We sell garden and forestry tools to smallholders and contractors. They clear dense grass, weeds and bramble that a mower can't enter, so we want a petrol brush cutter with a handlebar and a three-tooth steel blade.

1. Volume: 60,000 a year. The maker builds small engines and has its own casting, moulding and press shops. It can't cut splines or spiral bevel gears.
2. It runs on the 25:1 to 40:1 petrol-oil mix our users already carry. Engine under 50 cc, giving at least 1.1 kW.
3. It takes stock blades: 255 mm across, 25.4 mm bore, 1.4 to 2.0 mm thick. Stock line heads have an M10 x 1.25 left-hand thread. Blade tips reach at least 55 m/s at full power.
4. With a line head, the line is trimmed to a circle of 450 mm at most.
5. The blade stands still up to 3,500 engine rpm. A jammed blade must not break the drive.
6. Dry mass 9 kg at most; length 2.2 m at most; width 700 mm at most.
7. With the blade level and 50 mm above the ground, the harness hook sits 650 to 850 mm high and at least 950 mm behind the blade's axis. The hook point carries 150 N.
8. Hands at least 450 mm apart. The handlebar tilts to suit the user and folds for transport, both without tools. Once set, it holds against a 50 N push at the grips.
9. The throttle can't open unless a palm is on the grip. Finger force 20 N at most.
10. A guard at least 300 mm wide stands between the blade and the user's legs.
11. Tank at least 1.0 litre. The engine end rests on the ground for filling.
12. The silencer is covered from the side and above, with openings under 5 mm there, the outlet apart.
13. Users work two hours at a stretch, so engine vibration must be softened before it reaches the grips.

**Design reasoning**

**What the brief fixes**

I rate the engine at 1.25 kW at 6,500 rpm, which is 1.84 N m. The hard cases are a jammed blade, a sideways snag at the far end of a long tube, and a hot silencer beside the user.

**Design decisions**

1. **Reach and hook height set a 30 degree tube.**
   - At 20 degrees, a hook 650 mm high needs about 1.6 m of tube ahead of it. The machine then grows to 2.25 m, which is too long.
   - At 45 degrees, the least reach of 950 mm already puts the hook about 1.06 m high.
   - At 30 degrees the hook eye is 734 mm high and 1,087 mm behind the spindle.

2. **A snag sizes the tube.**
   - I take 100 N sideways at the blade's front tip, 1,195 mm along the tube from the handlebar clamp. On a 26 x 1.5 mm tube that is 119,500 / 669 = 179 MPa. 6061-T6 yields at about 240 MPa.
   - A 22 x 1.5 mm tube would see 258 MPa and yield.

3. **Engine size.**
   - Bore 40 mm and stroke 34 mm give 42.7 cc. At 6,500 rpm, 1.1 kW then needs a mean pressure of 2.4 bar. A 30 cc engine would need 3.4 bar.
   - The crank is pressed together round a one-piece rod on needle bearings.
   - Each seal seat is bored right through. A sleeve can then bear on the main bearing's inner ring while the journal is drawn in, and the balls carry none of that force.

4. **The shaft must not whirl.**
   - An 8 mm 42CrMo4 shaft runs in five bronze bushes on rubber carriers. The longest free span is 258 mm, and its first whirling speed is about 14,500 rpm, taken as pinned.
   - Three bushes would leave spans of about 370 mm and a whirling speed near 7,000 rpm, right at working speed.
   - The shaft ends are 5.9 mm squares, since splines are ruled out.

5. **Still at idle, slipping in a jam.**
   - A solid coupling would turn the blade at idle, so two sprung shoes drive a 78 mm drum. I estimate that they engage at 4,150 rpm.
   - The shoes trail. Leading shoes would pull themselves into the drum and pass more torque in a jam.
   - I estimate slip at 6 N m. The shaft's square then sees 6,000 / (0.208 x 5.9³) = 140 MPa, which tempered 42CrMo4 carries easily. The bevel teeth's stress in a jam isn't worked out yet, nor is the higher slip torque above 6,500 rpm; both sums must come before release.

6. **Blade speed from 14 and 19 teeth.**
   - The blade turns at 6,500 x 14 / 19 = 4,790 rpm, so its tips run at 64 m/s. A 2:1 pair would give 43 m/s.
   - The teeth are straight, because spiral ones can't be cut here. They will be noisier.
   - The pinion overhangs, so a spacer holds its two bearings 16 mm apart between centres.

7. **Gripping every stock blade.**
   - The boss that centres the blade is 1.2 mm high, less than the thinnest blade, so the flanges always close on steel.
   - The lower flange sits on flats on the spindle, so a dragging blade can't turn the nut.

8. **Tilt without tools.**
   - One knob on an M8 bolt clamps the handlebar. A hand-tight 4 N m gives about 2.5 kN, and the lid's lever passes 0.37 of that to the bar. Friction then holds about 3 N m.
   - A 50 N push, 0.32 m up, makes 16 N m. A smooth clamp would slip, so a toothed rack locks the bar every 10 degrees, to 20 each side of upright.
   - Three turns of the knob free the teeth and the keys under the cradle. The bar then folds down and swings along the tube.

9. **A throttle that needs a palm.**
   - A lockout lever blocks the trigger until the palm presses it.
   - The trigger's 30 mm arm swings 17 degrees and pulls 8.8 mm of cable. That turns the carburettor's 10 mm arm through just over 50 degrees.

10. **Softening the engine.**
    - The tube sits in an aluminium sleeve inside a rubber ring about 4.5 mm thick.
    - A 5 mm screw keeps the sleeve in. It passes through an 8 mm hole, which leaves 1.5 mm all round, and its tip stops 1 mm short of the tube. A loaded run must show whether the rubber keeps metal off metal.

11. **Heat beside the user.**
    - Flywheel vanes blow air through ducts in the shroud and over the fins.
    - The shroud covers the silencer and has about 200 vents of 3.6 mm.

12. **Fuel underneath.**
    - The blow-moulded tank sits in a folded steel stand, on which the engine end rests.
    - A floor no wider than the stand's 112 mm walls would leave up to 50 mm of tank bare on each side, for rough ground to knock. The 2 mm steel floor therefore reaches out beneath both sides.
    - The floor's edges turn up 22 mm, so the tank can't slide out sideways.

**Making it at 60,000 a year**

- Crankcases, cylinder, piston, flywheel, covers and clamps: die cast in A380, and machined only where other parts fit, seal or screw in. They need draft and stock on the seats.
- Gear housing: A356, gravity die cast over a sand core.
- Crank halves and rod: forged in 16MnCr5, case hardened and ground.
- Bevel gears: metal injection moulded, so the teeth must draw along the axis.
- Drum, silencer shells and cups: drawn from DC01 with generous corner radii.
- Blade: blanked from hardened spring steel and ground on its edges.
- Shroud, grip shells, trigger and knob: PA6-GF30. Guard and air box: PP. All need even walls and draft.
- Clutch shoes and upper flange: sintered, with outlines that press along one axis.
- Bought: bearings, seals, rings, carburettor, ignition coil, plug, recoil starter, switch, blade nut and screws.

**Assembly**

1. Press the crank together round the rod. Press the main bearings into the cases, draw the journals in and screw the cases together. Then fit the seals from outside.
2. Fit piston, cylinder, plug, flywheel, coil, clutch shoes and fan cover.
3. Fit stand with tank, silencer, starter and shroud, then carburettor and air box.
4. Build the drum into the clutch housing with its rubber ring and sleeve, and screw it on.
5. Push the bushes into the tube, slide on the harness hanger and put the tube in the sleeve. Slide in the shaft and add the finished gearhead, then fit the locating and pinch screws at both ends.
6. Fit the handlebar clamp, handlebar and guard, and the blade last.

**Check against the brief**

| Need | Verdict |
|---|---|
| 1. Volume and shop limits | Shop limits met: no splines or spiral gears; shop hours for 60,000 a year not yet summed |
| 2. Under 50 cc; 1.1 kW; oil mix | 42.7 cc, met; power to be tested, as is running on 25:1 and 40:1 mix |
| 3. Blades, thread; 55 m/s | Met: 1.4 to 2.0 mm gripped, M10 x 1.25 left-hand, 64 m/s at 6,500 rpm |
| 4. Line circle 450 mm | Met: about 400 mm |
| 5. Still to 3,500 rpm; jam | 4,150 rpm and 6 N m are estimates; to be tested |
| 6. 9 kg; 2.2 m; 700 mm | Met: 8.0 kg, 1.91 m, about 625 mm |
| 7. Hook position; 150 N | Position met; hanger to be pull tested |
| 8. Hands, tilt and fold; 50 N | About 530 mm apart, no tools, met; holding force to be tested |
| 9. Palm lockout; 20 N | Lockout met; force estimated at 16 N, to be tested |
| 10. Guard 300 mm | Met: the skirt spans 350 mm |
| 11. Tank 1.0 litre; rests on the ground | Met: about 1.15 litres to the brim; rests on its stand |
| 12. Silencer covered | Missed: the vents are 3.6 mm, but the shroud could melt beside the silencer; it still needs its heat shield and hot test |
| 13. Vibration | To be tested |

**Weak spots**

The model doesn't yet have two changes called for below: its shroud still sits close to the silencer with no heat shield, and the stand's floor is still open in the middle.

- There is no blade brake, so the blade runs on after the throttle closes. Its run-down must be timed, and the manual must warn of it.
- The shroud passes about 5 mm from the silencer, which I expect to reach 250 C. PA6 melts near 220 C, so before release the shroud must move out to make room for a metal heat shield, and pass an early hot test with the shield in place. The shield's shape round the tail pipe, its mounting and the air gaps on both its sides have still to be worked out. The HDPE tank lies about 25 mm below the silencer with nothing between, so the shield must reach under there too, and the hot test must include the tank.
- When folded, the handlebar is held by friction alone. If a transport trial shakes it loose, the clamp needs a catch there.
- The stand's floor has a window of 84 x 80 mm under the middle of the tank, where a sharp stone can still knock it. The window must be closed, which adds about 0.1 kg.

design.py (build123d, millimetres) builds the pieces and their assembly, and ends with product, the parts list, where each made piece names the folder of its shop programs. Its other words: bodies: what moves as one, the first standing still; joins: how the copies of a body hold; joints: a tree, each at 0 in the pose drawn; stops: copies that meet at the end of a range; loops: pins that close a linkage; couples: gears, screws, belts and cables; followers: pushed along until they touch; springs: their two ends; cables: drawn only; order: each copy with the way it comes from, and how far; show: about six seconds of the product at work; stands: false if it is held, hung or bolted down; yearly: how many are made in a year; spec: the ratings, loads, sizes and flows of such a product. Part 1 of 4:

FILE: design.py
"""Petrol brush cutter: 43 cc two-stroke engine, centrifugal clutch, straight tube, bevel gearhead, three-tooth blade."""

from functools import cache
from math import acos, atan, atan2, cos, degrees, hypot, pi, radians, sin, tan

from build123d import *


PITCH = {5: 0.8, 6: 1, 8: 1.25}
CLEAR = {4: 4.5, 5: 5.5, 6: 6.6, 8: 9}
BEARINGS = {608: (8, 22, 7), 6201: (12, 32, 10), 6202: (15, 35, 11), 6901: (12, 24, 6)}  # ISO 15: bore, outside, width
WALL, GASKET, DRAFT = 2.5, 0.5, 1
TIGHT = 0.005  # on the radius of a bearing's seats: m5 and M7
SEATS = {number: outside - 2 * TIGHT for number, (_, outside, _) in BEARINGS.items()}

# Along the tube, from where its axis meets the spindle's
SLOPE, APEX_Z = 30, 80
TUBE_D, TUBE_WALL, TUBE_LENGTH, TUBE_START = 26, 1.5, 1500, 56
TUBE_R = TUBE_D / 2
STRAP_AT, CLAMP_AT, HANGER_AT, CLIPS_AT, ENGINE_AT = 130, 1098, 1274, (1206, 1462), 1706
SHAFT_D, SQUARE, SQUARE_LENGTH, SHAFT_START, SHAFT_LENGTH = 8, 6, 22.3, 30.5, 1575
SHAFT_SQUARE, SQUARE_PILOT = SQUARE - 0.1, 6.2
BUSH_D, BUSH_LENGTH, CARRIER_LENGTH, BUSHES_AT = 12, 16, 24, range(290, 1400, 255)

# Engine: from the middle of the crankshaft, forward or upward
BORE, STROKE, ROD = 40, 34, 60
THROW = STROKE / 2
CROWN, SKIRT, PISTON_R = 24, -14, BORE / 2 - 0.04  # from the piston pin
RING_BELT = [(PISTON_R, 10), (PISTON_R - 0.1, CROWN)]  # tapers toward the crown, which runs hottest
RINGS, RING_WIDTH, RING_GROOVE, RING_ROOT = (15, 19.5), 1.5, 1.6, 18.1
PIN_D, PIN_BORE, PIN_LENGTH, CLIP_GROOVE = 10, 6, 34, (10.4, 1.1)  # DIN 472 groove
RING_PEG, RING_PEG_ANGLE, RING_PEG_TOP = (1.5, 4), 35, 19  # keeps the rings' ends between the ports
CRANKPIN_D, CRANKPIN_HOLE, BIG_END, SMALL_END, ROD_WIDTH = 12, 11.96, 16, 14, 12
WEB_R, WEB_IN, WEB_OUT, WEB_NECK, WEIGHT_IN = 27.5, 6.2, 16, 24, 3.5
JOURNAL_R, MAIN_AT, SEAL_AT, SEAL = 7.5 + TIGHT, 17, 29, (15, 30, 7)
SEAL_BACK, SEAL_MOUTH = SEAL_AT + SEAL[2], SEAL[1] + 1  # the seal's seat is open to the outside, with a cast lead-in
SEAL_RIM = SEAL[1] + 0.25  # DIN 3760 A: rubber over a steel case, 0.15 to 0.3 larger than its seat
MAIN_SEAT, MAIN_FLOOR = BEARINGS[6202][1] - 0.03, MAIN_AT + BEARINGS[6202][2] + 0.1  # N7, still tight at 100 C, with end float
TAPER, CRANK_THREAD, FRONT_END, REAR_SEAT, REAR_END = ((JOURNAL_R, 44), (JOURNAL_R - 1.5, 59)), 8, 72, 40, 53  # taper 1:5
KEY, KEY_AT, KEY_FLOOR, KEYWAY_TOP = (3, 10), 52, 4.6, 7.9  # DIN 6885
JOINT, CASE_END, DECK, CHAMBER_R, CASE_HALF = GASKET / 2, 38, 38, 30, 27
CASE_SCREWS = [(-34.5, 12), (34.5, 12), (17, -32), (-17, -32)]
DOWELS, DOWEL, DOWEL_DEPTH = [(-32.5, -9), (32.5, -9)], (3, 12), 7.5
BASE, BASE_TOP, BORE_TOP = DECK + GASKET, 44.5, THROW + ROD + CROWN + 1
BASE_X, BASE_Y = 25, 22
BASE_SCREWS = [(-BASE_X, -BASE_Y), (BASE_X, -BASE_Y), (BASE_X, BASE_Y), (-BASE_X, BASE_Y)]
FINS, KEY_WAY_D = [52 + 6.5 * k for k in range(11)], 9.5
TRANSFERS, TRANSFER_D, TRANSFER_TOP = [(-18, 0), (18, 0)], 14, 73.5
PORT, PORT_FACE, INLET_Z, EXHAUST_Z = (18, 10.5), 41.5, 58, 72.5
PORT_SCREWS = [(-15.5, 0), (15.5, 0)]  # carburettor flange with 31 mm centres
PLUG_TILT, PLUG_THREAD, PLUG_SEAT_D, PLUG_WALL = 50, (14, 1.25), 20, 9.5  # ISO 28741 flat seat with 9.5 mm reach
FLYWHEEL_R, HUB_FROM, HUB_TO, RIM_FROM, RIM_TO, VANES = 50, 45, 60, 53, 65, 12
COIL_SCREWS, COIL_AT, COIL_CORE, AIR_GAP, ADVANCE = [(-36, 60), (36, 60)], 55, 8, 0.3, 25
FAN_R, FAN_LUG, TERMINAL_T = 57.5, 44, 0.8
DUCT_HALF, DUCT_AT, WIRE_SLOT = 45, 37, 50
FAN_SCREWS = [(-55, -36.5), (55, -36.5), (55, 36.5), (-55, 36.5)]
STARTER_SCREWS, STARTER_EAR, ROPE_GUIDE = [(-35, -35), (35, -35), (35, 35), (-35, 35)], 6, (22, 33, 50)
SHROUD_FRONT, FRONT_SCREWS = 72.5, [(-66, 0), (66, 0)]
SHROUD_REAR, REAR_SCREWS = 55, [(54, 10)]
SHROUD_RIM, VENT_D = -34, 3.6
STAND_REAR, STAND_SCREWS, STAND_FLOOR, STAND_HALF, STAND_T = 77, [(-50, -40), (50, -40)], -110, 56, 2
TANK_X, TANK_TOP, NECK_TILT, NECK_R, NECK_TOP, NECK_PITCH = -21, -46.5, 35, 16, 20, 4
TANK_SIDES, STAND_REACH, STAND_LIP = (-103, 106), 40, -88  # the stand's floor under the tank's sides: half its length, and the top of its edges
CAP_RIM, CAP_SEAL_T, GROMMET_AT, GROMMET_D, PAD, PAD_X, PAD_Z = 5, 2, (0, 36), 14, (53, 36, 12), 8.4, -48
CAP_TOP, VALVE_D, HOSE_D, HOSES, FUEL_FILTER = NECK_TOP + 0.85 * CAP_SEAL_T, 5, 4.8, [(-3.2, 0), (3.2, 0)], (12, 20)
FILTER_TOP = STAND_FLOOR + WALL + FUEL_FILTER[1]
MUFFLER, MUFFLER_Z, MUFFLER_DEPTH, MUFFLER_RIM, MUFFLER_T = (52, 96), 37, 20.5, 10, 1
MUFFLER_SCREWS = [(x, EXHAUST_Z - MUFFLER_Z) for x, _ in PORT_SCREWS]
MUFFLER_MID, MUFFLER_CORNER, SPACER_D = PORT_FACE + GASKET + MUFFLER_DEPTH + MUFFLER_T / 2, 12, 8
SPACER_LENGTH = 2 * MUFFLER_DEPTH - MUFFLER_T
PIPE_D, PIPE_WALL, PIPE_AT, PIPE_LEGS, PIPE_BEND = 12, 1, (-6, -6), (36, 46), 20
INSULATOR, CARB, CARB_ARM, INLET_GASKET, AIR_PLATE = 18, 29, 10, 0.6, 1.5
CARB_AT = PORT_FACE + INSULATOR + 2 * GASKET
AIR_BOX, AIR_COVER, AIR_SCREW, FOAM_AT, FOAM_T = 17, 15, (8, 22), 10, 10
AIR_OUTLINE = [(-37, -38, 10), (48, -38, 10), (48, 32, 14), (30, 48, 14), (-8, 50, 14), (-37, 29, 8)]

# Clutch and its housing
SHOE_AT, SHOE_PIVOT, SHOE_PIN, SHOE_WIDTH, SHOE_R, LINING_R, SHOE_HOOK = 78, 27, (8, 12), 11.6, 36, 38, 20
DRUM_R, DRUM_T, DRUM_DEPTH, DRUM_HOLE = 39, 1.5, 22, 16
FLANGE, FLANGE_T, REGISTER_R, REGISTER = 98, 8, 44, 3
SPIGOT_R = REGISTER_R - 0.04
FLANGE_SCREWS = [(50 * cos(radians(a)), 50 * sin(radians(a))) for a in (45, 135, 225, 315)]  # PCD 100
DRUM_BEARING_AT, HUB_END = 107, 122
DAMPER_AT, NOSE, NOSE_SCREW_AT, NOSE_PAD = 138, 167, 160, 26
COLLAR, SLEEVE_END, SLEEVE_SCREWS_AT, TUBE_SEAT = 170, 185, 178, ENGINE_AT - TUBE_START - TUBE_LENGTH
PINCH_DROP, PINCH_HALF, LOCATOR_SEAT, SLIT = 20, 10, 20, 2

# Gearhead: heights from the gears' apex
MODULE, PINION_TEETH, GEAR_TEETH, BACKLASH = 1.25, 14, 19, 0.24
GEAR_TOE, PINION_TOE, GEAR_BACK = 12.5, 13.5, 21
PINION_BEARINGS, PINION_CLIP, PINION_END, SOCKET_FLOOR = (26, 42), 48, 52, SHAFT_START - 1.5
SPACER_AT = PINION_BEARINGS[0] + BEARINGS[6901][2]
PINION_SPACER = (12.2, 15, PINION_BEARINGS[1] - SPACER_AT)  # bore, outside, length
HEAD_MOUTH, HEAD_SCREWS_AT, HEAD_FACE, HEAD_TOP, TOP_BEARING = 88, 75, -17, 34, 22
SPINDLE_TOP, SPINDLE_COLLAR = TOP_BEARING + BEARINGS[608][2], HEAD_FACE + BEARINGS[6201][2]
GREASE_Z, GREASE_SEAT, HEAD_SLIT, SAW_D = 4, 20, (-35, 83), 63
GEAR_SEAT, FLANGE_SEAT = (10.5, 8.6), (12, 10.4)
BLADE_THREAD, THREAD_FROM, SPINDLE_END = (10, 1.25), -33, -50  # M10 x 1.25 left-hand
CUP_R, CUP_T, CUP_HOLE = 42, 1.5, 26
CUP_SCREWS = [(28 * cos(radians(a)), 28 * sin(radians(a))) for a in (0, 120, 240)]
LOCK_HOLE, LOCK_D = (21, -9), 4.5
BLADE_D, BLADE_T, BLADE_BORE, BLADE_TOP = 255, 2, 25.4, -28  # 1 inch arbor
ARBOR_HEIGHT = 1.2  # lower than the thinnest spare blade, 1.4 mm, so that the flanges grip it
BLADE_HUB_R, TOOTH_ROOT, TOOTH_TIP, BEVEL, BEVEL_START = 63, (57, 30), (125, 23.5), 25, 0.15
BLADE_FLANGE_D, BLADE_FLANGE_T, LOWER_FLANGE_T, SHIELD_T, SHIELD_HOLE = 56, 5, 4, 1.5, 10.5

# Guard
HOOD_CENTRE, HOOD_R, HOOD_RIM, HOOD_LEAN, GUARD_LIP, SKIRT_SCREW_R = (85, -42), 321, -24, 3, 12, 325
SKIRT_ENDS, SKIRT_SCREWS, SKIRT_DEPTH, SKIRT_EAR, SKIRT_DRAFT = (131.5, 200), (134, 155, 176, 197), 30, 3, 0.6
SKIRT_WINDOW = [(-34, -15, 1), (-14, -20, 1), (-34, -29, 1)]
KNIFE_ANGLE, KNIFE_R, KNIFE_Z, KNIFE_T, KNIFE_SCREWS, KNIFE_WALL = 141, 315, -22, 1.5, [(-5, 0), (5, 0)], 4.8
STRAP_T, STRAP_EAR, STRAP_SCREWS, PAD_LEVEL, PLATE_LEVEL, PLATE_T = 2.5, 1, [(0, -23), (0, 23)], -3, -15.6, 6

# Handlebar clamp: from the tube's axis under the knob
CLAMP, CLAMP_GAP, CLAMP_FLANGE, CAP_FLANGE, COLUMN = (56, 48), 0.8, 11, 9, 24
CLAMP_SCREWS = [(-22, -19), (22, -19), (22, 19), (-22, 19)]
CRADLE_PEGS, CRADLE_TOP, LID_TOP, LID_RIM = [(0, -15), (0, 15)], 45, 63, 30
NUT_SEAT, BOLT_HEAD, KNOB_TOP, LIFT_SPRING = 21, 74.5, 84, (1.2, 13, 36, 56)  # spring: wire, outside, from, to
BAR_D, BAR_WALL, BAR_X, BAR_Z = 20, 2, -29, 46
BAR_LEFT, BAR_RIGHT = [(108, 0), (362, 60)], [(78, 0), (255, 50), (150, 78)]  # legs from the middle: length, rise in degrees
RACK_ROOT, RACK_TIP, RACK_PITCH, RACK_HALF, RACK_PEGS, RACK_HOLE = 11.6, 13.1, 10, 13, [(0, -7), (0, 7)], 6
BAR_BENDS, BAR_IN_GRIP, BAR_PEG, LEFT_GRIP = (45, 110, 300), 62, (5, 18), 114

# Control grip: x forward, y up the bar
GRIP_ROWS = [(0, -26, 17, 17, 14), (10, -26, 17, 17, 14), (28, -26, 14.5, 15, 12), (56, -26, 14.5, 15.5, 12), (84, -27, 15, 15, 10),
             (116, -27, 17, 14.5, 8)]  # y, back, front, half width, corner
GRIP_HEAD = [(-28, 84, 5), (8, 102, 12), (34, 110, 9), (38, 142, 36), (12, 167, 25), (-16, 165, 9), (-32, 134, 30)]
GRIP_HALF, GRIP_TURN, GRIP_SCREWS, GRIP_SCREW_SEAT = 17, 14, [(-15.5, 29), (-2, 70), (-5, 152)], 4
TRIGGER_AT, TRIGGER_ARM, TRIGGER_SWING = (18, 124), 30, 17
LOCKOUT_AT, LOCKOUT_SWING = (-18, 98), 8
LEVER_PIN, LEVER_HUB, LEVER_WEB, LEVER_FACE = (4, 20), 4, 1.75, 6  # hub, web and face as half widths
COIL_R, COIL_WIRE, COIL_PITCH, COIL_TURNS, COIL_LEG, COIL_PEG, COIL_Z = 5.3, 1, 1.2, 3.5, 15, 12, 5
SWITCH_AT, SWITCH_D, SLEEVE_D, SLEEVE_X, SHEATH_STOP = (17, 146), 12, 9, -17, 80
HANGER_SCREWS, HANGER_LUG, HANGER_EYE, EYE_D = [(-17, -24), (17, -24)], (-4, 9.5), (5.5, 22.5), 7

ADD, CUT, KEEP = Mode.ADD, Mode.SUBTRACT, Mode.INTERSECT
CENTRE = [(0, 0)]
UP_TUBE = Plane((0, 0, 0), (0, -1, 0), (-cos(radians(SLOPE)), 0, sin(radians(SLOPE))))
ACROSS_TUBE = Plane(UP_TUBE.location * Plane.YZ.location)
LEFTWARD = Plane((0, 0, 0), (-1, 0, 0), (0, 1, 0))
INLET, EXHAUST = LEFTWARD.shift_origin((0, 0, INLET_Z)), Plane.XZ.shift_origin((0, 0, EXHAUST_Z))
PLUG_SEAT = Plane(Pos(0, 12, 107) * Rot(-PLUG_TILT, 0, 0)).offset(PLUG_WALL)
PULSE_SEAT = Plane((0.8 - CASE_HALF, 28, 9), (0, 0, 1), (-1, 0, 0))  # on the rear crankcase
PEG_SIDE = Plane.YZ.rotated((0, 0, RING_PEG_ANGLE))
NECK = Plane(Pos(0, 75, -59) * Rot(-NECK_TILT, 0, 0))
STRAP = Plane(Rot(0, SLOPE, 0) * Pos(-STRAP_AT, 0, 0))
KNIFE_SEAT = Plane(Pos(KNIFE_R, 0, 0) * Rot(0, -SKIRT_DRAFT, 0) * Plane((0, 0, KNIFE_Z), (0, -1, 0), (-1, 0, 0)).location)


# Features

def polar(r, angle, about=(0, 0)):
    return about[0] + r * cos(radians(angle)), about[1] + r * sin(radians(angle))


def outline(*points):
    """A face through (x, y) or (x, y, corner radius) points."""
    face = Face(Wire.make_polygon([p[:2] for p in points]))
    for x, y, radius in (p for p in points if len(p) > 2):
        face = face.fillet_2d(radius, [face.vertices().sort_by_distance((x, y, 0))[0]])
    return face if face.normal_at().Z > 0 else -face


def spun(profile):
    return Solid.revolve(Plane.XZ * outline(*profile), 360, Axis.Z)


def turn(*profile, on=Plane.XY, mode=ADD):
    """Revolves (radius, height) points about the plane's normal."""
    add(on * spun(profile), mode=mode)


def bosses(places, d, start, end, draft=0, on=Plane.XY, mode=ADD):
    """Round bosses, d across at start, narrowing by the draft toward end."""
    length = abs(end - start)
    tip = d / 2 - length * tan(radians(draft))
    boss = Solid.make_cone(d / 2, tip, length) if draft else Solid.make_cylinder(d / 2, length)
    add([on * (Pos(x, y, start) * Rot(180 * (end < start), 0, 0) * boss) for x, y in places], mode=mode)


def holes(places, d, start, end, draft=0, on=Plane.XY):
    bosses(places, d, start, end, draft, on, CUT)


def drilled(places, d, depth, on):
    """Blind holes below the plane, ending in the drill's point."""
    for x, y in places:
        turn((0, 1), (d / 2, 1), (d / 2, -depth), (0, -depth - 0.3 * d), on=Plane(on.location * Pos(x, y)), mode=CUT)


def tapped(places, d, depth, on):
    """Blind threads below the plane, drilled three pitches deeper."""
    drilled(places, d - PITCH[d], depth + 3 * PITCH[d], on)
    holes(places, d, 1, -depth, on=on)


def square_socket(start, end):
    with BuildSketch(mode=Mode.PRIVATE) as socket:
        Rectangle(SQUARE, SQUARE)
        Circle(SQUARE_PILOT / 2)
    extrude(Pos(0, 0, start) * socket.sketch, end - start, mode=CUT)


def pebble(facets, radius, inset=0):
    """A convex body behind (point, outward normal) facets, with every edge rounded; inset gives the room inside a wall."""
    core = Solid.make_box(800, 800, 800, Plane((-400, -400, -400)))
    for point, normal in facets:
        core = core.split(Plane(point, z_dir=normal).offset(-radius), Keep.BOTTOM)
    return core.offset_3d(None, radius - inset)


# Engine

def case_outline():
    with BuildSketch() as sketch:
        Circle(CHAMBER_R + 3.5)
        Rectangle(2 * CASE_HALF, DECK + 1.2, align=(Align.CENTER, Align.MIN))
        with Locations((0, -32)):
            SlotCenterToCenter(34, 11.5)
        with Locations(CASE_SCREWS[:2]):
            Circle(6)
        with Locations(DOWELS):
            Circle(4.5)
    return sketch.sketch


def crank_chamber():
    with BuildSketch() as sketch:
        Circle(CHAMBER_R)
        with Locations((0, 30)):
            Rectangle(BORE + 3.5, 40)
    return sketch.sketch


@cache
def case_half():
    """What the two crankcase castings share."""
    with BuildPart() as part:
        with BuildSketch(Plane.XY.offset(CASE_END)):
            add(case_outline())
        extrude(amount=-CASE_END - JOINT, taper=DRAFT)
        with BuildSketch(Plane.XY.offset(CASE_END)):  # pockets round the bearing
            for start in (166, 245, 324):
                SlotArc(CenterArc((0, 0), 25.5, start, 50), 8.5)
            for side in (-1, 1):
                add(outline(*[(side * x, y, 1) for x, y in ((10, 19.5), (19, 11), (24.5, 15), (24.5, 25.5), (18.2, 25.5), (18.2, 34), (10, 34))]))
        extrude(amount=-17.5, taper=2, mode=CUT)
        with BuildSketch(Plane.XY.offset(CASE_END)):
            with Locations((0, 27.5)):
                RectangleRounded(14, 13, 2)
        extrude(amount=-9, taper=2, mode=CUT)
        with BuildSketch(Plane.XY.offset(-1)):
            add(crank_chamber())
        extrude(amount=MAIN_AT + 1, taper=DRAFT, mode=CUT)
        for z, half, floor in ((MAIN_AT - 1, 14, 22), (20, 7.5, 22.5), (25, 6, 25)):  # mouth of the transfer passage
            with BuildSketch(Plane.XY.offset(z)):
                add(outline((-half, floor), (half, floor), (half, 45), (-half, 45)))
        loft(ruled=True, mode=CUT)
        step = MAIN_FLOOR - 0.5
        turn((0, 16), (17.25, 16), (17.05, step), (14.7, step), (14.55, SEAL_BACK), (SEAL_MOUTH / 2, CASE_END), (0, CASE_END), mode=CUT)
        holes(CASE_SCREWS, 4.8, CASE_END, -1, DRAFT)
    return part.part


def case_plate(places, ribs):
    """The threaded bosses behind a crankcase's outer plate, and the ribs that tie them to it on both sides."""
    with BuildSketch(Plane.XY.offset(CASE_END), mode=Mode.PRIVATE) as sketch:
        for (x0, y0), (x1, y1) in ribs:
            for side in (-1, 1):
                SlotCenterPoint((side * (x0 + x1) / 2, (y0 + y1) / 2), (side * x1, y1), 3.5)
    extrude(sketch.sketch, -10, taper=2)
    bosses(places, 10, CASE_END, CASE_END - 11, DRAFT)
    holes(places, 3.8, CASE_END, CASE_END - 12, DRAFT)


def pillars(places, start, end):
    """Cored pillars for M5 screws."""
    bosses(places, 10, start, end, 0.6)
    holes(places, 3.8, end, end - 14, DRAFT)


def machine_case():
    with Locations((0, 0, JOINT - 1)):
        Box(100, 100, 2, mode=CUT)
    with Locations((0, DECK + 2, CASE_END / 2)):
        Box(56, 4, CASE_END + 2, mode=CUT)
    holes(CENTRE, MAIN_SEAT, MAIN_AT - 1, MAIN_FLOOR)
    holes(CENTRE, SEAL[1], MAIN_AT, CASE_END)
    drilled(DOWELS, DOWEL[0], DOWEL_DEPTH, Plane.YX.offset(-JOINT).rotated((0, 0, 90)))
    tapped([(-BASE_Y, BASE_X), (BASE_Y, BASE_X)], 5, 11.5, LEFTWARD.offset(DECK))


def front_case_casting():
    with BuildPart() as part:
        with BuildSketch(Plane.XY.offset(CASE_END)):  # back plate of the fan
            Circle(FAN_R)
            for x, y in FAN_SCREWS:
                SlotCenterPoint((0.8 * x, 0.8 * y), (x, y), 12)
            for x, y in COIL_SCREWS:
                SlotCenterPoint((x, y - 12), (x, y), 12)
            Circle(CHAMBER_R + 1.5, mode=CUT)
            add(outline((-26, 0), (26, 0), (26, 36), (29.5, 36), (29.5, 70), (-29.5, 70), (-29.5, 36), (-26, 36)), mode=CUT)
            with Locations(CASE_SCREWS):
                Circle(4, mode=CUT)
        extrude(amount=-3)
        add(case_half())
        case_plate(FAN_SCREWS, [(FAN_SCREWS[1], (27, -18)), (FAN_SCREWS[2], (26.5, 30))])
        with BuildSketch(Plane.XY.offset(CASE_END)):  # gussets hold the coil's air gap against the magnet's pull
            for x, y in COIL_SCREWS:
                SlotCenterPoint((x, y - 5.5), (x, y), 4)
        extrude(amount=10, taper=2)
        pillars(COIL_SCREWS, CASE_END, COIL_AT)
    return part.part


def make_front_crankcase():
    with BuildPart() as part:
        add(front_case_casting())
        machine_case()
        tapped(CASE_SCREWS, 5, 14, Plane.YX.offset(-JOINT).rotated((0, 0, 90)))
        holes(FAN_SCREWS, 5, CASE_END, CASE_END - 12)
        tapped(COIL_SCREWS, 5, 14, Plane.XY.offset(COIL_AT))
    return part.part

def rear_case_casting():
    with BuildPart() as part:
        with BuildSketch(Plane.XY.offset(CASE_END)):  # plate for starter, shroud and stand
            add(outline((-56, -46, 6), (-42, -46), (-38, -41), (38, -41), (42, -46), (59.5, -46, 6), (59.5, 16, 6), (41, 41, 4), (29, 41), (29, 36),
                        (-29, 36), (-29, 41), (-42, 41, 6), (-42, -10), (-56, -34, 6)))
            Circle(CHAMBER_R + 1.5, mode=CUT)
            add(outline((-26, 0), (26, 0), (26, 45), (-26, 45)), mode=CUT)
            with Locations(CASE_SCREWS):
                Circle(4, mode=CUT)
        extrude(amount=-3)
        add(case_half())
        case_plate(STARTER_SCREWS, [(STAND_SCREWS[1], STARTER_SCREWS[1]), (STARTER_SCREWS[1], (23, -23))])
        pillars(REAR_SCREWS, CASE_END, SHROUD_REAR)
        pillars(STAND_SCREWS, CASE_END, STAND_REAR)
    return part.part

def make_rear_crankcase():
    with BuildPart() as part:
        add(rear_case_casting())
        machine_case()
        holes(CASE_SCREWS, CLEAR[5], 0, CASE_END)
        holes(STARTER_SCREWS, 5, CASE_END, CASE_END - 12)
        tapped(REAR_SCREWS, 5, 12, Plane.XY.offset(SHROUD_REAR))
        tapped(STAND_SCREWS, 5, 12, Plane.XY.offset(STAND_REAR))
        holes(CENTRE, 10, 0, 5, on=PULSE_SEAT)  # the crankcase's pulses go from here to the fuel pump
        holes(CENTRE, 5, 0, -6, on=PULSE_SEAT)
    return part.part


def make_case_gasket():
    with BuildPart() as part:
        with BuildSketch():
            add(case_outline())
            add(crank_chamber(), mode=CUT)
            Rectangle(100, 2 * DECK, mode=KEEP)
            with Locations(CASE_SCREWS):
                Circle(CLEAR[5] / 2, mode=CUT)
            with Locations(DOWELS):
                Circle(1.7, mode=CUT)
        extrude(amount=GASKET)
    return part.part


def port_flange(pierced=False):
    with BuildSketch() as sketch:
        add(outline((-21, -4, 4), (-8, -9.5, 8), (8, -9.5, 8), (21, -4, 4), (21, 4, 4), (8, 9.5, 8), (-8, 9.5, 8), (-21, 4, 4)))
        if pierced:
            SlotOverall(*PORT, mode=CUT)
            with Locations(PORT_SCREWS):
                Circle(CLEAR[5] / 2, mode=CUT)
    return sketch.sketch


def cylinder_core():
    """Bore, combustion chamber and the two open transfer passages, as cast."""
    with BuildPart() as part:
        turn((0, BASE - 2), (19.7, BASE - 2), (19.05, BORE_TOP), (16, BORE_TOP), (7.2, 113, 4), (0, 113))
        bosses(TRANSFERS, TRANSFER_D, BASE - 2, TRANSFER_TOP, DRAFT)
    return part.part


def plug_pocket():
    """As much of the plug hole as the die can draw."""
    with BuildPart() as part:
        for back, radius in ((-2, 5.9), (14, 5.4)):
            with BuildSketch(Plane(Pos(0, -back, 0) * PLUG_SEAT.location)):
                Circle(radius)
        loft()
        bosses(CENTRE, 12.6, 2 - PLUG_WALL, 10, on=PLUG_SEAT, mode=KEEP)
    return part.part


def cylinder_casting():
    with BuildPart() as part:
        with BuildSketch(Plane.YZ):
            with Locations([(0, z) for z in FINS]):
                Polygon((-38, -0.7), (0, -1.3), (38, -0.7), (38, 0.7), (0, 1.3), (-38, 0.7))
        extrude(amount=35, both=True)
        with BuildSketch():
            add(outline((34, 0), (33, 36, 6), (-33, 36, 6), (-34, 0), (-33, -36, 6), (33, -36, 6)))
        extrude(amount=130, mode=KEEP)
        with BuildSketch(Plane.XY.offset(100)):  # room for the plug spanner
            Polygon((-14.5, 2), (14.5, 2), (16, 40), (-16, 40))
        extrude(amount=30, mode=CUT)
        with BuildSketch(Plane.XZ):
            with Locations((0, 41.5)):
                Rectangle(63, 8)
        extrude(amount=27, both=True, taper=DRAFT)
        turn((0, BASE), (24, BASE), (24, FINS[-3]), (10, FINS[-1]), (0, FINS[-1]))
        bosses(TRANSFERS, TRANSFER_D + 7, BASE, FINS[4])
        with BuildSketch(LEFTWARD):  # pad for the plug
            with Locations((0, 111)):
                RectangleRounded(22, 21, 4)
        add(extrude(amount=26, taper=DRAFT, mode=Mode.PRIVATE).split(PLUG_SEAT.offset(0.4), Keep.BOTTOM))
        for side in (INLET, EXHAUST):
            with BuildSketch(side):
                Rectangle(43.5, 16)
            extrude(amount=PORT_FACE, taper=DRAFT)
        for side in (INLET, EXHAUST):
            with BuildSketch(side.offset(PORT_FACE)):
                SlotOverall(*PORT)
            extrude(amount=14 - PORT_FACE, taper=DRAFT, mode=CUT)
            holes(PORT_SCREWS, 4.2, PORT_FACE, 22, 0.6, side)
        add([cylinder_core(), plug_pocket()], mode=CUT)
    return part.part


def make_cylinder():
    with BuildPart() as part:
        add(cylinder_casting())
        split(bisect_by=Plane.XY.offset(BASE))
        holes(CENTRE, BORE, BASE, BORE_TOP)
        holes(BASE_SCREWS, CLEAR[5], BASE, BASE_TOP)
        holes(BASE_SCREWS, KEY_WAY_D, BASE_TOP, 125)
        for side in (INLET, EXHAUST):
            tapped(PORT_SCREWS, 5, 14, side.offset(PORT_FACE))
        holes(CENTRE, PLUG_SEAT_D, 0, 30, on=PLUG_SEAT)
        holes(CENTRE, PLUG_THREAD[0], 0, -PLUG_WALL - 5, on=PLUG_SEAT)
    return part.part


def make_base_gasket():
    with BuildPart() as part:
        with BuildSketch():
            RectangleRounded(62, 54, 4)
            Circle(BORE / 2 + 1, mode=CUT)
            with Locations(TRANSFERS):
                Circle(TRANSFER_D / 2, mode=CUT)
            with Locations(BASE_SCREWS):
                Circle(CLEAR[5] / 2, mode=CUT)
        extrude(amount=GASKET)
    return part.part


@cache
def make_port_gasket(thickness=GASKET):
    with BuildPart() as part:
        extrude(port_flange(pierced=True), thickness)
    return part.part


def make_inlet_gasket():
    return make_port_gasket(INLET_GASKET)


def make_air_box_plate():
    """Spreads the carburettor screws' force over the plastic floor."""
    return make_port_gasket(AIR_PLATE)


RING_PEGS = [(0, z + RING_GROOVE / 2) for z in RINGS]


def piston_casting():
    with BuildPart() as part:
        bosses(CENTRE, BORE + 1.4, SKIRT, CROWN + 0.5, 0.6)
        with BuildSketch(Plane.XY.offset(SKIRT)):  # the flats carry the pin
            Circle(16.5)
            Rectangle(23.5, 40, mode=KEEP)
        extrude(amount=CROWN - SKIRT - 4.5, taper=DRAFT, mode=CUT)
    return part.part


def make_piston():
    with BuildPart() as part:
        add(piston_casting())
        turn((0, SKIRT), (PISTON_R, SKIRT), *RING_BELT, (0, CROWN), mode=KEEP)
        for z in RINGS:
            shaft_groove(2 * RING_ROOT, z, z + RING_GROOVE)
        drilled(RING_PEGS, RING_PEG[0], RING_PEG[1], PEG_SIDE.offset(RING_PEG_TOP))
        holes(CENTRE, PIN_D, -21, 21, on=Plane.YZ)
        for side in (-1, 1):
            holes(CENTRE, CLIP_GROOVE[0], side * PIN_LENGTH / 2, side * (PIN_LENGTH / 2 + CLIP_GROOVE[1]), on=Plane.YZ)
    return part.part


def pin_profile(d, length):
    return [(d / 2 - 0.4, -length / 2), (d / 2, 0.8 - length / 2), (d / 2, length / 2 - 0.8), (d / 2 - 0.4, length / 2)]


PISTON_PIN = pin_profile(PIN_D - 0.01, PIN_LENGTH - 0.2)
CRANKPIN = pin_profile(CRANKPIN_D, 2 * WEB_OUT)


def make_piston_pin():
    with BuildPart() as part:
        turn((PIN_BORE / 2, PISTON_PIN[0][1]), *PISTON_PIN, (PIN_BORE / 2, PISTON_PIN[-1][1]))
    return part.part


def make_crankpin():
    with BuildPart() as part:
        turn((0, -WEB_OUT), *CRANKPIN, (0, WEB_OUT))
    return part.part


ROD_EYES = [(0, BIG_END - 0.02), (ROD, SMALL_END - 0.02)]  # N6, for the needle bearings' drawn cups


def rod_forging():
    with BuildPart() as part:
        with BuildSketch():
            Polygon((-6.5, 0), (6.5, 0), (5, ROD), (-5, ROD))
        extrude(amount=2.5, taper=7)
        bosses(CENTRE, BIG_END + 8, 0, ROD_WIDTH / 2 + 1, 6)
        bosses([(0, ROD)], SMALL_END + 7, 0, ROD_WIDTH / 2 + 1, 6)
        mirror(about=Plane.XY)
    return part.part


def make_connecting_rod():
    with BuildPart() as part:
        add(rod_forging())
        Box(50, 200, ROD_WIDTH, mode=KEEP)
        for y, d in ROD_EYES:
            holes([(0, y)], d, -ROD_WIDTH, ROD_WIDTH)
    return part.part


def crank_forging(end):
    """A narrow neck carries the crankpin; the half disc opposite it is the counterweight."""
    with BuildPart() as part:
        with BuildSketch(Plane.XY.offset(WEIGHT_IN - 1)) as web:
            add(sector(0, WEB_R + 2.2, 180, 360))
            SlotCenterPoint((0, THROW / 2), (0, THROW), WEB_NECK)
            fillet(web.vertices().sort_by_distance((0, 0, 0))[:2], 10)
        extrude(amount=WEB_OUT - WEIGHT_IN + 2, taper=6)
        bosses(CENTRE, 24, WEB_OUT, end + 1, 5.5)
    return part.part


def threaded_end(d, shoulder, end):
    way = 1 if end > shoulder else -1
    return [(d / 2, shoulder), (d / 2, end - way), (d / 2 - 1, end)]


def relief(d, shoulder, way=1):
    """The undercut at the end of a thread: diameter, from, to."""
    return d - 1.8, shoulder, shoulder + 2 * way


def shaft_groove(d, start, end):
    turn((d / 2, start), (d, start), (d, end), (d / 2, end), mode=CUT)


CRANK_ROOT = [(WEB_R, WEIGHT_IN), (WEB_R, WEB_OUT), (10, WEB_OUT), (10, MAIN_AT), (JOURNAL_R, MAIN_AT)]
FRONT_CRANK = [*CRANK_ROOT, *TAPER, *threaded_end(CRANK_THREAD, TAPER[1][1], FRONT_END)]
REAR_CRANK = [*CRANK_ROOT, (JOURNAL_R, REAR_SEAT), *threaded_end(CRANK_THREAD, REAR_SEAT, REAR_END)]


def crank_half(profile):
    add(crank_forging(profile[-1][1]))
    turn((0, WEIGHT_IN), *profile, (0, profile[-1][1]), mode=KEEP)
    with BuildSketch(mode=Mode.PRIVATE) as room:  # for the rod's big end; only its shank passes between the counterweights
        Rectangle(2 * WEB_R, 2 * WEB_R, align=(Align.CENTER, Align.MIN))
    extrude(room.sketch, WEB_IN, mode=CUT)
    shaft_groove(*relief(CRANK_THREAD, profile[-3][1]))
    holes([(0, THROW)], CRANKPIN_HOLE, 0, WEB_OUT)


def make_front_crank():
    with BuildPart() as part:
        crank_half(FRONT_CRANK)
        add(make_key(), mode=CUT)
    return part.part


def make_rear_crank():
    with BuildPart() as part:
        crank_half(REAR_CRANK)
    return part.part


def make_key():
    with BuildPart() as part:
        with BuildSketch(LEFTWARD.offset(KEY_FLOOR)):
            with Locations((0, KEY_AT)):
                SlotOverall(KEY[1], KEY[0], rotation=90)
        extrude(amount=KEY[0])
    return part.part


def sector(inner, outer, start, end):
    """A flat part of a ring, between two angles."""
    return Face.revolve(Edge.make_line(polar(outer, start), polar(inner, start)), end - start, Axis.Z)


def make_magnet(radius=FLYWHEEL_R):
    with BuildPart() as part:
        with BuildSketch(Plane.XY.offset(COIL_AT)):
            add(sector(44, radius, 70 + ADVANCE, 110 + ADVANCE))
            add(sector(44, 46.5, 64 + ADVANCE, 116 + ADVANCE))  # feet that key it in the rim
        extrude(amount=COIL_CORE)
    return part.part


SHOE_PIVOTS = [(SHOE_PIVOT, 0), (-SHOE_PIVOT, 0)]
FLYWHEEL_BORE = [(TAPER[0][0] - (z - TAPER[0][1]) / 10, z) for z in (HUB_FROM, HUB_TO)]


def flywheel_casting():
    with BuildPart() as part:
        turn((6.9, HUB_FROM), (13, HUB_FROM), (13.5, RIM_FROM), (50.6, RIM_FROM), (50.4, RIM_TO), (41.5, RIM_TO), (41, 57, 1), (13, 57, 1),
             (12.5, HUB_TO), (5.4, HUB_TO))
        with BuildSketch(Plane.XY.offset(RIM_TO)):  # lightened on the magnet's side, for balance
            for start in (15, 120):
                add(sector(40, 46, start + ADVANCE, start + ADVANCE + 45))
        extrude(amount=-7, taper=2, mode=CUT)
        with BuildSketch(Plane.XY.offset(56)):  # a rib opposite the magnet balances the rest
            add(sector(34.5, 39, 233 + ADVANCE, 307 + ADVANCE))
        extrude(amount=17, taper=1.5)
        with BuildSketch(Plane.XY.offset(RIM_FROM)):  # the fan draws its air through these windows
            for start in (55, 235):
                SlotArc(CenterArc((0, 0), 25.5, start, 70), 17)
        extrude(amount=5, taper=-3, mode=CUT)
        with BuildSketch(Plane.XY.offset(56)):  # ribs from the shoes' bosses to the rim
            with GridLocations(78, 0, 2, 1):
                Rectangle(16, 4)
        extrude(amount=8, taper=3)
        with BuildSketch(Plane.XY.offset(RIM_FROM)):
            with PolarLocations(39, VANES):
                SlotOverall(22, 2.6, rotation=-25)
        extrude(amount=-12, taper=1.5)
        bosses(SHOE_PIVOTS, 14.5, 56, SHOE_AT + 0.5, DRAFT)
        holes(SHOE_PIVOTS, 4.6, SHOE_AT + 0.5, 58, DRAFT)
    return part.part


def make_flywheel():
    with BuildPart() as part:
        add(flywheel_casting())
        add(make_magnet(FLYWHEEL_R + 2), mode=CUT)
        bosses(CENTRE, 2 * FLYWHEEL_R, CASE_END, SHOE_AT, mode=KEEP)
        turn((0, HUB_FROM), *FLYWHEEL_BORE, (0, HUB_TO), mode=CUT)
        with BuildSketch():
            Rectangle(KEY[0], KEYWAY_TOP, align=(Align.CENTER, Align.MIN))
        extrude(amount=HUB_TO, mode=CUT)
        tapped(SHOE_PIVOTS, 6, 13, Plane.XY.offset(SHOE_AT))
    return part.part


def fan_cover_form(inset=0):
    with BuildPart() as part:
        turn((0, CASE_END), (FAN_R - inset, CASE_END), (FAN_R - 0.6 - inset, 70 - inset, 4 - inset), (0, 70 - inset))
        with BuildSketch(Plane.XY.offset(CASE_END)):
            RectangleRounded(95 - 2 * inset, 95 - 2 * inset, 19 - inset)
        extrude(amount=FLANGE + 0.5 - CASE_END - 2.4 * inset, taper=DRAFT)
    return part.part


def fan_outlet():
    """Where the cooling air leaves for the cylinder, past the coil."""
    with BuildPart() as part:
        with BuildSketch(Plane.XY.offset(CASE_END)):
            with Locations((0, 55)):
                Rectangle(58, 30)
        extrude(amount=28, taper=2)
    return part.part


def fan_inlets(angle):
    """Slots for the cooling air, too narrow for a finger"""
    with BuildPart() as part:
        with BuildSketch(Plane.YZ.rotated((0, 0, angle)).offset(43)):
            with Locations((0, 83)), GridLocations(11, 0, 5, 1):
                RectangleRounded(8, 20, 2)
        extrude(amount=60)
    return part.part


def fan_cover_casting():
    with BuildPart() as corners:  # bosses for the housing screws
        with BuildSketch(Plane.XY.offset(FLANGE - 4)):
            for x, y in FLANGE_SCREWS:
                SlotCenterPoint((1.1 * x, 1.1 * y), (x, y), 12.5)
        extrude(amount=-22, taper=DRAFT)
        add(fan_cover_form(WALL / 2), mode=KEEP)
    with BuildPart() as part:
        add(fan_cover_form())
        with BuildSketch(Plane.XY.offset(CASE_END)):
            for x, y in FAN_SCREWS + FRONT_SCREWS:
                SlotCenterPoint((0.9 * x, 0.9 * y), (x, y), 12)
        extrude(amount=FAN_LUG - CASE_END, taper=2)
        with BuildSketch(Plane.XY.offset(CASE_END)):  # ribs to the shroud's pillars
            with Locations((0, FRONT_SCREWS[0][1])):
                Rectangle(126, 3.4)
        extrude(amount=27, taper=DRAFT)
        pillars(FRONT_SCREWS, FAN_LUG, SHROUD_FRONT)
        holes(FRONT_SCREWS, 4.5, CASE_END, CASE_END + 12, 2)
        add(fan_cover_form(WALL), mode=CUT)
        add(corners.part)
        holes(FLANGE_SCREWS, 4.6, FLANGE + 1, 71, 0.7)
        holes(CENTRE, 2 * REGISTER_R - 1.2, 88, FLANGE + 1, DRAFT)
        holes(FAN_SCREWS, CLEAR[5] + 0.4, CASE_END, FAN_LUG, 2)
        add([fan_outlet(), fan_inlets(0), fan_inlets(-90)], mode=CUT)
    return part.part


def make_fan_cover():
    with BuildPart() as part:
        add(fan_cover_casting())
        split(bisect_by=Plane.XY.offset(FLANGE), keep=Keep.BOTTOM)
        holes(CENTRE, 2 * REGISTER_R, FLANGE, FLANGE - REGISTER - 0.5)
        tapped(FLANGE_SCREWS, 6, 16, Plane.XY.offset(FLANGE))
        tapped(FRONT_SCREWS, 5, 12, Plane.XY.offset(SHROUD_FRONT))
    return part.part


def muffler_form(inset=0):
    """A muffler shell filled to its outer face, or with inset to its inner one."""
    with BuildPart() as part:
        with BuildSketch(Plane.XY.offset(MUFFLER_T - inset)):
            Rectangle(140, 150)
        extrude(amount=-10)
        with BuildSketch():
            RectangleRounded(MUFFLER[0] - 2 * inset, MUFFLER[1] - 2 * inset, MUFFLER_CORNER - inset)
        extrude(amount=MUFFLER_DEPTH - inset)
        fillet(part.edges().group_by(Axis.Z)[-1], 5 - inset)
        fillet(part.faces().filter_by(Plane.XY).sort_by(Axis.Z)[1].inner_wires()[0].edges(), 2 + inset)
    return part.part


def muffler_rim():
    return Face(Wire.make_rect(*(side - 2 * MUFFLER_CORNER for side in MUFFLER)).offset_2d(MUFFLER_CORNER + MUFFLER_RIM))


def muffler_shell():
    add(muffler_form())
    add(muffler_form(MUFFLER_T), mode=CUT)
    extrude(muffler_rim(), MUFFLER_DEPTH, (0, 0, 1), mode=KEEP)
    holes(MUFFLER_SCREWS, CLEAR[5], 0, MUFFLER_DEPTH)


def make_inner_muffler_shell():
    with BuildPart() as part:
        muffler_shell()
        with BuildSketch():
            with Locations((0, EXHAUST_Z - MUFFLER_Z)):
                SlotOverall(*PORT)
        extrude(amount=MUFFLER_DEPTH, mode=CUT)
    return part.part


def make_outer_muffler_shell():
    with BuildPart() as part:
        muffler_shell()
        holes([PIPE_AT], PIPE_D + 0.2, 0, MUFFLER_DEPTH)
    return part.part


def make_baffle():
    with BuildPart() as part:
        with BuildSketch():
            add(muffler_rim())
            with Locations(MUFFLER_SCREWS):
                Circle(SPACER_D / 2 + 0.25, mode=CUT)
            with Locations((0, -30)), GridLocations(11, 0, 5, 1):
                Circle(3, mode=CUT)
        extrude(amount=MUFFLER_T)
    return part.part


def make_muffler_spacer():
    return make_ring(SPACER_D - 2 * PIPE_WALL, SPACER_D, SPACER_LENGTH)


def make_tail_pipe():
    with BuildPart() as part:
        with BuildLine(Plane.XZ):
            FilletPolyline((0, 0), (0, PIPE_LEGS[0]), (-PIPE_LEGS[1], PIPE_LEGS[0]), radius=PIPE_BEND)
        with BuildSketch():
            Circle(PIPE_D / 2)
            Circle(PIPE_D / 2 - PIPE_WALL, mode=CUT)
        sweep()
    return part.part


def make_insulator():
    with BuildPart() as part:
        extrude(port_flange(), INSULATOR, taper=DRAFT)
        with BuildSketch(Plane.XY.offset(INSULATOR)):
            SlotOverall(PORT[0] + 0.6, PORT[1] + 0.6)
        extrude(amount=-INSULATOR, taper=DRAFT, mode=CUT)
        holes(PORT_SCREWS, CLEAR[5] + 0.4, INSULATOR, 0, DRAFT)
    return part.part


def air_outline(inset=0):
    face = outline(*AIR_OUTLINE)
    return Face(face.outer_wire().offset_2d(-inset)) if inset else face


def make_air_box():
    with BuildPart() as part:
        with BuildSketch(Plane.XY.offset(AIR_BOX)):
            add(air_outline())
        extrude(amount=-AIR_BOX, taper=2)
        fillet(part.edges().group_by(Axis.Z)[0], 3)
        with BuildSketch(Plane.XY.offset(AIR_BOX)):
            add(air_outline(WALL))
        extrude(amount=WALL - AIR_BOX, taper=2, mode=CUT)
        with BuildSketch(Plane.XY.offset(AIR_BOX)):  # lip that locates the cover
            add(air_outline(1.4))
            add(air_outline(WALL), mode=CUT)
        extrude(amount=2)
        bosses([(-20, -22), (10, -22), (38, -22), (38, 8), (28, 34), (-16, 26)], 4, WALL, FOAM_AT, DRAFT)  # the foam rests on these
        bosses([AIR_SCREW], 9.5, WALL, AIR_BOX + 5, DRAFT)
        holes([AIR_SCREW], 3.4, AIR_BOX + 5, WALL, 0.5)
        extrude(Face(port_flange(pierced=True).face().inner_wires().sort_by(SortBy.LENGTH)[-1]), WALL, (0, 0, 1), mode=CUT)
        holes(PORT_SCREWS, CLEAR[5], 0, WALL)
    return part.part


def make_air_filter():
    with BuildPart() as part:
        with BuildSketch():
            add(air_outline(WALL - 1))  # oversize, so that no air passes round it
            with Locations(AIR_SCREW):
                Circle(3.5, mode=CUT)
        extrude(amount=FOAM_T)
    return part.part


def air_cover_form(inset=0):
    with BuildPart() as part:
        with BuildSketch():
            add(air_outline(inset))
        extrude(amount=AIR_COVER - inset, taper=3)
        fillet(part.edges().group_by(Axis.Z)[-1], 6 - inset)
    return part.part


def make_air_cover():
    with BuildPart() as part:
        add(air_cover_form())
        add(air_cover_form(WALL), mode=CUT)
        with BuildSketch():
            add(air_outline(1.2))
        extrude(amount=2.2, mode=CUT)
        bosses([AIR_SCREW], 14, AIR_COVER - 1, 5, 2)
        holes([AIR_SCREW], 9.4, AIR_COVER, 5 + WALL, 2)
        holes([AIR_SCREW], 4.5, 5, AIR_COVER)
        with BuildSketch(Plane.XY.offset(AIR_COVER)):  # air inlets
            with Locations((9, -14)), GridLocations(0, 8, 1, 3):
                SlotOverall(46, 3.5)
        extrude(amount=-WALL, mode=CUT)
    return part.part

# The shroud's panels as flat facets with round edges, each a point and its outward normal
SHROUD_ENDS = [((SHROUD_FRONT + WALL, 0, 6), (1, 0, 0.03)), ((72, 0, 92), (1, 0, 0.5)), ((-SHROUD_REAR - WALL, 0, 16), (-1, 0, 0.03)), ((0, 0, -80), (0, 0, -1))]
SHROUD_HUMP = [*SHROUD_ENDS, ((0, 0, 139), (0, 0, 1)), ((-56, 0, 108), (-1, 0, 0.25)), ((0, -60, 0), (0, -1, 0.03)), ((0, -49, 113), (0.05, -1, 0.7)),
               ((0, 101, 0), (0, 1, 0.03)), ((0, 52, 136), (0, 1, 0.45)), ((75, 76, 0), (1, 0.55, 0.12))]
SHROUD_CREST = [((0, 0, 142), (0, 0, 1)), ((0, 0, 60), (0, 0, -1)), ((67, 0, 92), (1, 0, 0.03)), ((66, 0, 101), (1, 0, 0.33)), ((-49, 0, 108), (-1, 0, 0.03)),
                ((0, -30, 135), (0.06, -1, 0.5)), ((0, 38, 135), (0.06, 1, 0.5))]
SHROUD_SIDE = ((0, -124, -27), (0, -1, 0.09))

SHROUD_WING = [*SHROUD_ENDS, ((0, 0, 0), (0, 1, 0.03)), SHROUD_SIDE, ((0, -117, 44), (0, -1, 0.6)),
               ((0, -88, 91), (0, -0.52, 1)), ((48, -122, -27), (1, -0.6, 0.07)), ((56, -88, 58), (1, -0.5, 0.62))]
# Vent fields: the plane they are drawn along, four corners, and the holes along the first side and the second
VENTS = [(Plane.XY.offset(85), [(-32, -78), (31, -78), (42, -61), (-26, -61)], 10, 4),
         (Plane.XZ.offset(85), [(-17, 53), (36, 50), (33, 73), (-14, 71)], 9, 5),
         (Plane.XZ.offset(85), [(-40, 53), (-33, 53), (-33, 71), (-40, 71)], 2, 5),
         (Plane.XZ.offset(105), [(15, -19), (37, -19), (37, 25), (15, 25)], 4, 8),
         (Plane.XZ.offset(105), [(-25, -4), (1, -4), (1, 16), (-25, 16)], 5, 4),
         (Plane.YZ.offset(40), [(-104, -18), (-85, -13), (-74, 37), (-92, 37)], 4, 9),
         (Plane.YZ.offset(30), [(-87, 57), (-62, 55), (-62, 70), (-87, 71)], 5, 3)]
VENT_FRAME = ((-12, 6), 41, 35)
VISOR = (-MUFFLER_MID - 3 - PIPE_LEGS[0], MUFFLER_Z + PIPE_AT[1])


def grid(corners, across, along):
    a, b, c, d = (Vector(p) for p in corners)
    steps = [(i / (across - 1), k / (along - 1)) for i in range(across) for k in range(along)]
    return [tuple((a + (b - a) * u) * (1 - v) + (d + (c - d) * u) * v)[:2] for u, v in steps]


@cache
def shroud_form(inset=0):
    with BuildPart() as part:
        add(pebble(SHROUD_HUMP, 22, inset))
        add(pebble(SHROUD_CREST, 19, inset))
        add(pebble(SHROUD_WING, 14, inset))
    return part.part


def shroud_openings():
    with BuildPart() as part:
        with BuildSketch(Plane.YZ.offset(60)):  # for the fan cover
            add(outline((-49.5, -40), (49.5, -40), (47.5, 47.5, 17), (-47.5, 47.5, 17)))
        extrude(amount=30)
        with BuildSketch(Plane.YZ.offset(40).rotated((0, -DRAFT, 0))):  # for starter and carburettor
            add(outline((-47.5, -40), (110, -40), (110, 99), (56, 99, 6), (54, 49), (-46, 49, 25)))
        extrude(amount=-102)
    return part.part


def air_duct():
    """Walls inside the shroud that lead the fan's air past the coil and between the fins"""
    with BuildPart() as part:
        with BuildSketch(Plane.XY.offset(44)):
            for grown, mode in ((0.8, ADD), (-0.8, CUT)):
                with Locations((DUCT_AT + 30, 0)):
                    RectangleRounded(60 + 2 * grown, 2 * (DUCT_HALF + grown), 2.5 + grown, mode=mode)
        extrude(amount=100, taper=-0.55)
        with BuildSketch(Plane.YZ):
            Polygon((43.4, 40), (43, 68), (36, 70), (35, FINS[-1]), (-35, FINS[-1]), (-36, 70), (-43, 68), (-43.4, 40))
        extrude(amount=DUCT_AT + 4, mode=CUT)
        with BuildSketch(Plane.XZ.shift_origin((WIRE_SLOT, 0, 0))):
            add(outline((-5, 40), (5, 40), (4, 81, 3), (-4, 81, 3)))
        extrude(amount=-50, mode=CUT)
    return part.part


def make_shroud():
    with BuildPart() as part:
        with BuildSketch(Plane.XZ.offset(118)):  # raised frame round the middle vents
            with Locations(VENT_FRAME[0]):
                RectangleRounded(*VENT_FRAME[1:], 6)
                RectangleRounded(VENT_FRAME[1] - 6, VENT_FRAME[2] - 6, 3, mode=CUT)
        extrude(amount=10)
        split(bisect_by=Plane(SHROUD_SIDE[0], z_dir=SHROUD_SIDE[1]).offset(1.2), keep=Keep.BOTTOM)
        add(shroud_form())
        with BuildSketch(Plane.YZ.offset(10 - SHROUD_REAR)):  # visor over the tail pipe
            with Locations(VISOR):
                add(sector(8, 14, 0, 180))
        extrude(amount=-27, taper=DRAFT)
        add(shroud_form(WALL) - air_duct(), mode=CUT)
        split(bisect_by=Plane.XY.offset(SHROUD_RIM))
        add(shroud_openings(), mode=CUT)
        with BuildSketch(Plane.XY.offset(112)):  # opening for the plug cap
            with Locations((0, 50)):
                SlotOverall(60, 30, rotation=90)
        extrude(amount=40, taper=-2, mode=CUT)
        holes([VISOR], 22, -SHROUD_REAR - 20, -SHROUD_REAR + 10, DRAFT, Plane.YZ)
        for plane, *field in VENTS:
            holes(grid(*field), VENT_D, 0, 50, on=plane)
        for plane, places, seat in ((Plane.YZ, FRONT_SCREWS, SHROUD_FRONT), (Plane.YZ.rotated((0, 0, 180)), REAR_SCREWS, SHROUD_REAR)):
            bosses(places, 11, seat, seat + 4, on=plane)
            holes(places, CLEAR[5], seat - 1, seat + 5, on=plane)
    return part.part


TANK_FACETS = [*[((side * (STAND_REAR + TANK_X - 0.2), 0, 0), (side, 0, 0)) for side in (-1, 1)], ((0, 0, TANK_TOP), (0, 0, 1)),
               ((0, 0, STAND_FLOOR), (0, 0, -1)), ((0, TANK_SIDES[0], 0), (0, -1, 0)), ((0, TANK_SIDES[1], 0), (0, 1, 0)), (NECK.origin, NECK.z_dir)]

PAD_RECESS = [((0, 0, PAD_Z), (0, 0, -1)), ((0, 0, 0), (0, 0, 1)), ((PAD_X - PAD[0] / 2 - TANK_X, 0, PAD_Z), (-1, 0, -0.4)), ((80, 0, 0), (1, 0, 0)),
              *[((0, side * PAD[1] / 2, PAD_Z), (-0.02, side, -0.4)) for side in (-1, 1)]]


def neck_thread(root, crest, start, turns):
    """A rounded-off buttress rib on the filler neck or in its cap."""
    back = root + (root - crest) / 2
    section = Plane.XZ * outline((back, start - 1.1), (crest, start - 0.35), (crest, start + 0.35), (back, start + 1.1))
    return Solid.sweep(section, Edge.make_helix(NECK_PITCH, turns * NECK_PITCH, root, (0, 0, start)), is_frenet=True)


def tank_form(inset=0, neck=NECK_TOP):
    with BuildPart() as part:
        add(pebble(TANK_FACETS, 16, inset))
        add(pebble(PAD_RECESS, 1, -inset), mode=CUT)
        turn((0, -inset - 3), (19.5, -inset - 3), (19.5, -inset), (NECK_R - inset, -inset, 2 + inset), (NECK_R - inset, neck + inset), (0, neck + inset), on=NECK)
        if not inset:
            add(NECK * neck_thread(NECK_R, NECK_R + 0.9, 9, 2))
    return part.part


def make_fuel_tank():
    with BuildPart() as part:
        add(tank_form())
        add(tank_form(WALL), mode=CUT)
        holes([GROMMET_AT], GROMMET_D, TANK_TOP + 1, TANK_TOP - 5)
    return part.part


def make_fuel_cap():
    with BuildPart() as part:
        turn((NECK_R + 1.3, CAP_RIM), (20, CAP_RIM), (19.5, CAP_TOP + WALL, 2), (0, CAP_TOP + WALL), (0, CAP_TOP), (NECK_R + 1.1, CAP_TOP))
        with BuildSketch(Plane.XY.offset(CAP_RIM)):
            with PolarLocations(20, 12):
                Circle(2)
        extrude(amount=16, taper=2)
        add(Rot(0, 0, 180) * neck_thread(NECK_R + 1.1, NECK_R + 0.3, 9.4, 1.25))
        holes(CENTRE, VALVE_D, CAP_TOP, CAP_TOP + WALL)
    return part.part


def make_cap_seal():
    return make_ring(20, 2 * NECK_R + 1.6, CAP_SEAL_T)


def make_tank_pad():
    with BuildPart() as part:
        with BuildSketch():
            RectangleRounded(*PAD[:2], 5)
        extrude(amount=PAD[2])
    return part.part


STAND_WINDOW, BUMPER_Z, BUMPER_SLIT, BUMPER_BARB = (84, 80, 10), STAND_FLOOR + 12, STAND_T - 0.4, 7
BUMPER_HOLES = [(side * (STAND_HALF - BUMPER_BARB), BUMPER_Z) for side in (-1, 1)]


def stand_walls():
    """The stand's front and rear wall, seen along the crankshaft."""
    walls = []
    for places, barbs, half, clear in ((FAN_SCREWS[:2], BUMPER_HOLES, 65, FAN_R + 2.2), (STAND_SCREWS, [], 60, 56)):
        top = places[0][1] + 8
        with BuildSketch() as wall:
            add(outline((-STAND_HALF, STAND_FLOOR - STAND_T), (STAND_HALF, STAND_FLOOR - STAND_T), (STAND_HALF, -70), (half, top, 4), (-half, top, 4),
                        (-STAND_HALF, -70)))
            Circle(clear, mode=CUT)
            with Locations(places + barbs):
                Circle(3, mode=CUT)
        walls.append(wall.sketch)
    return walls
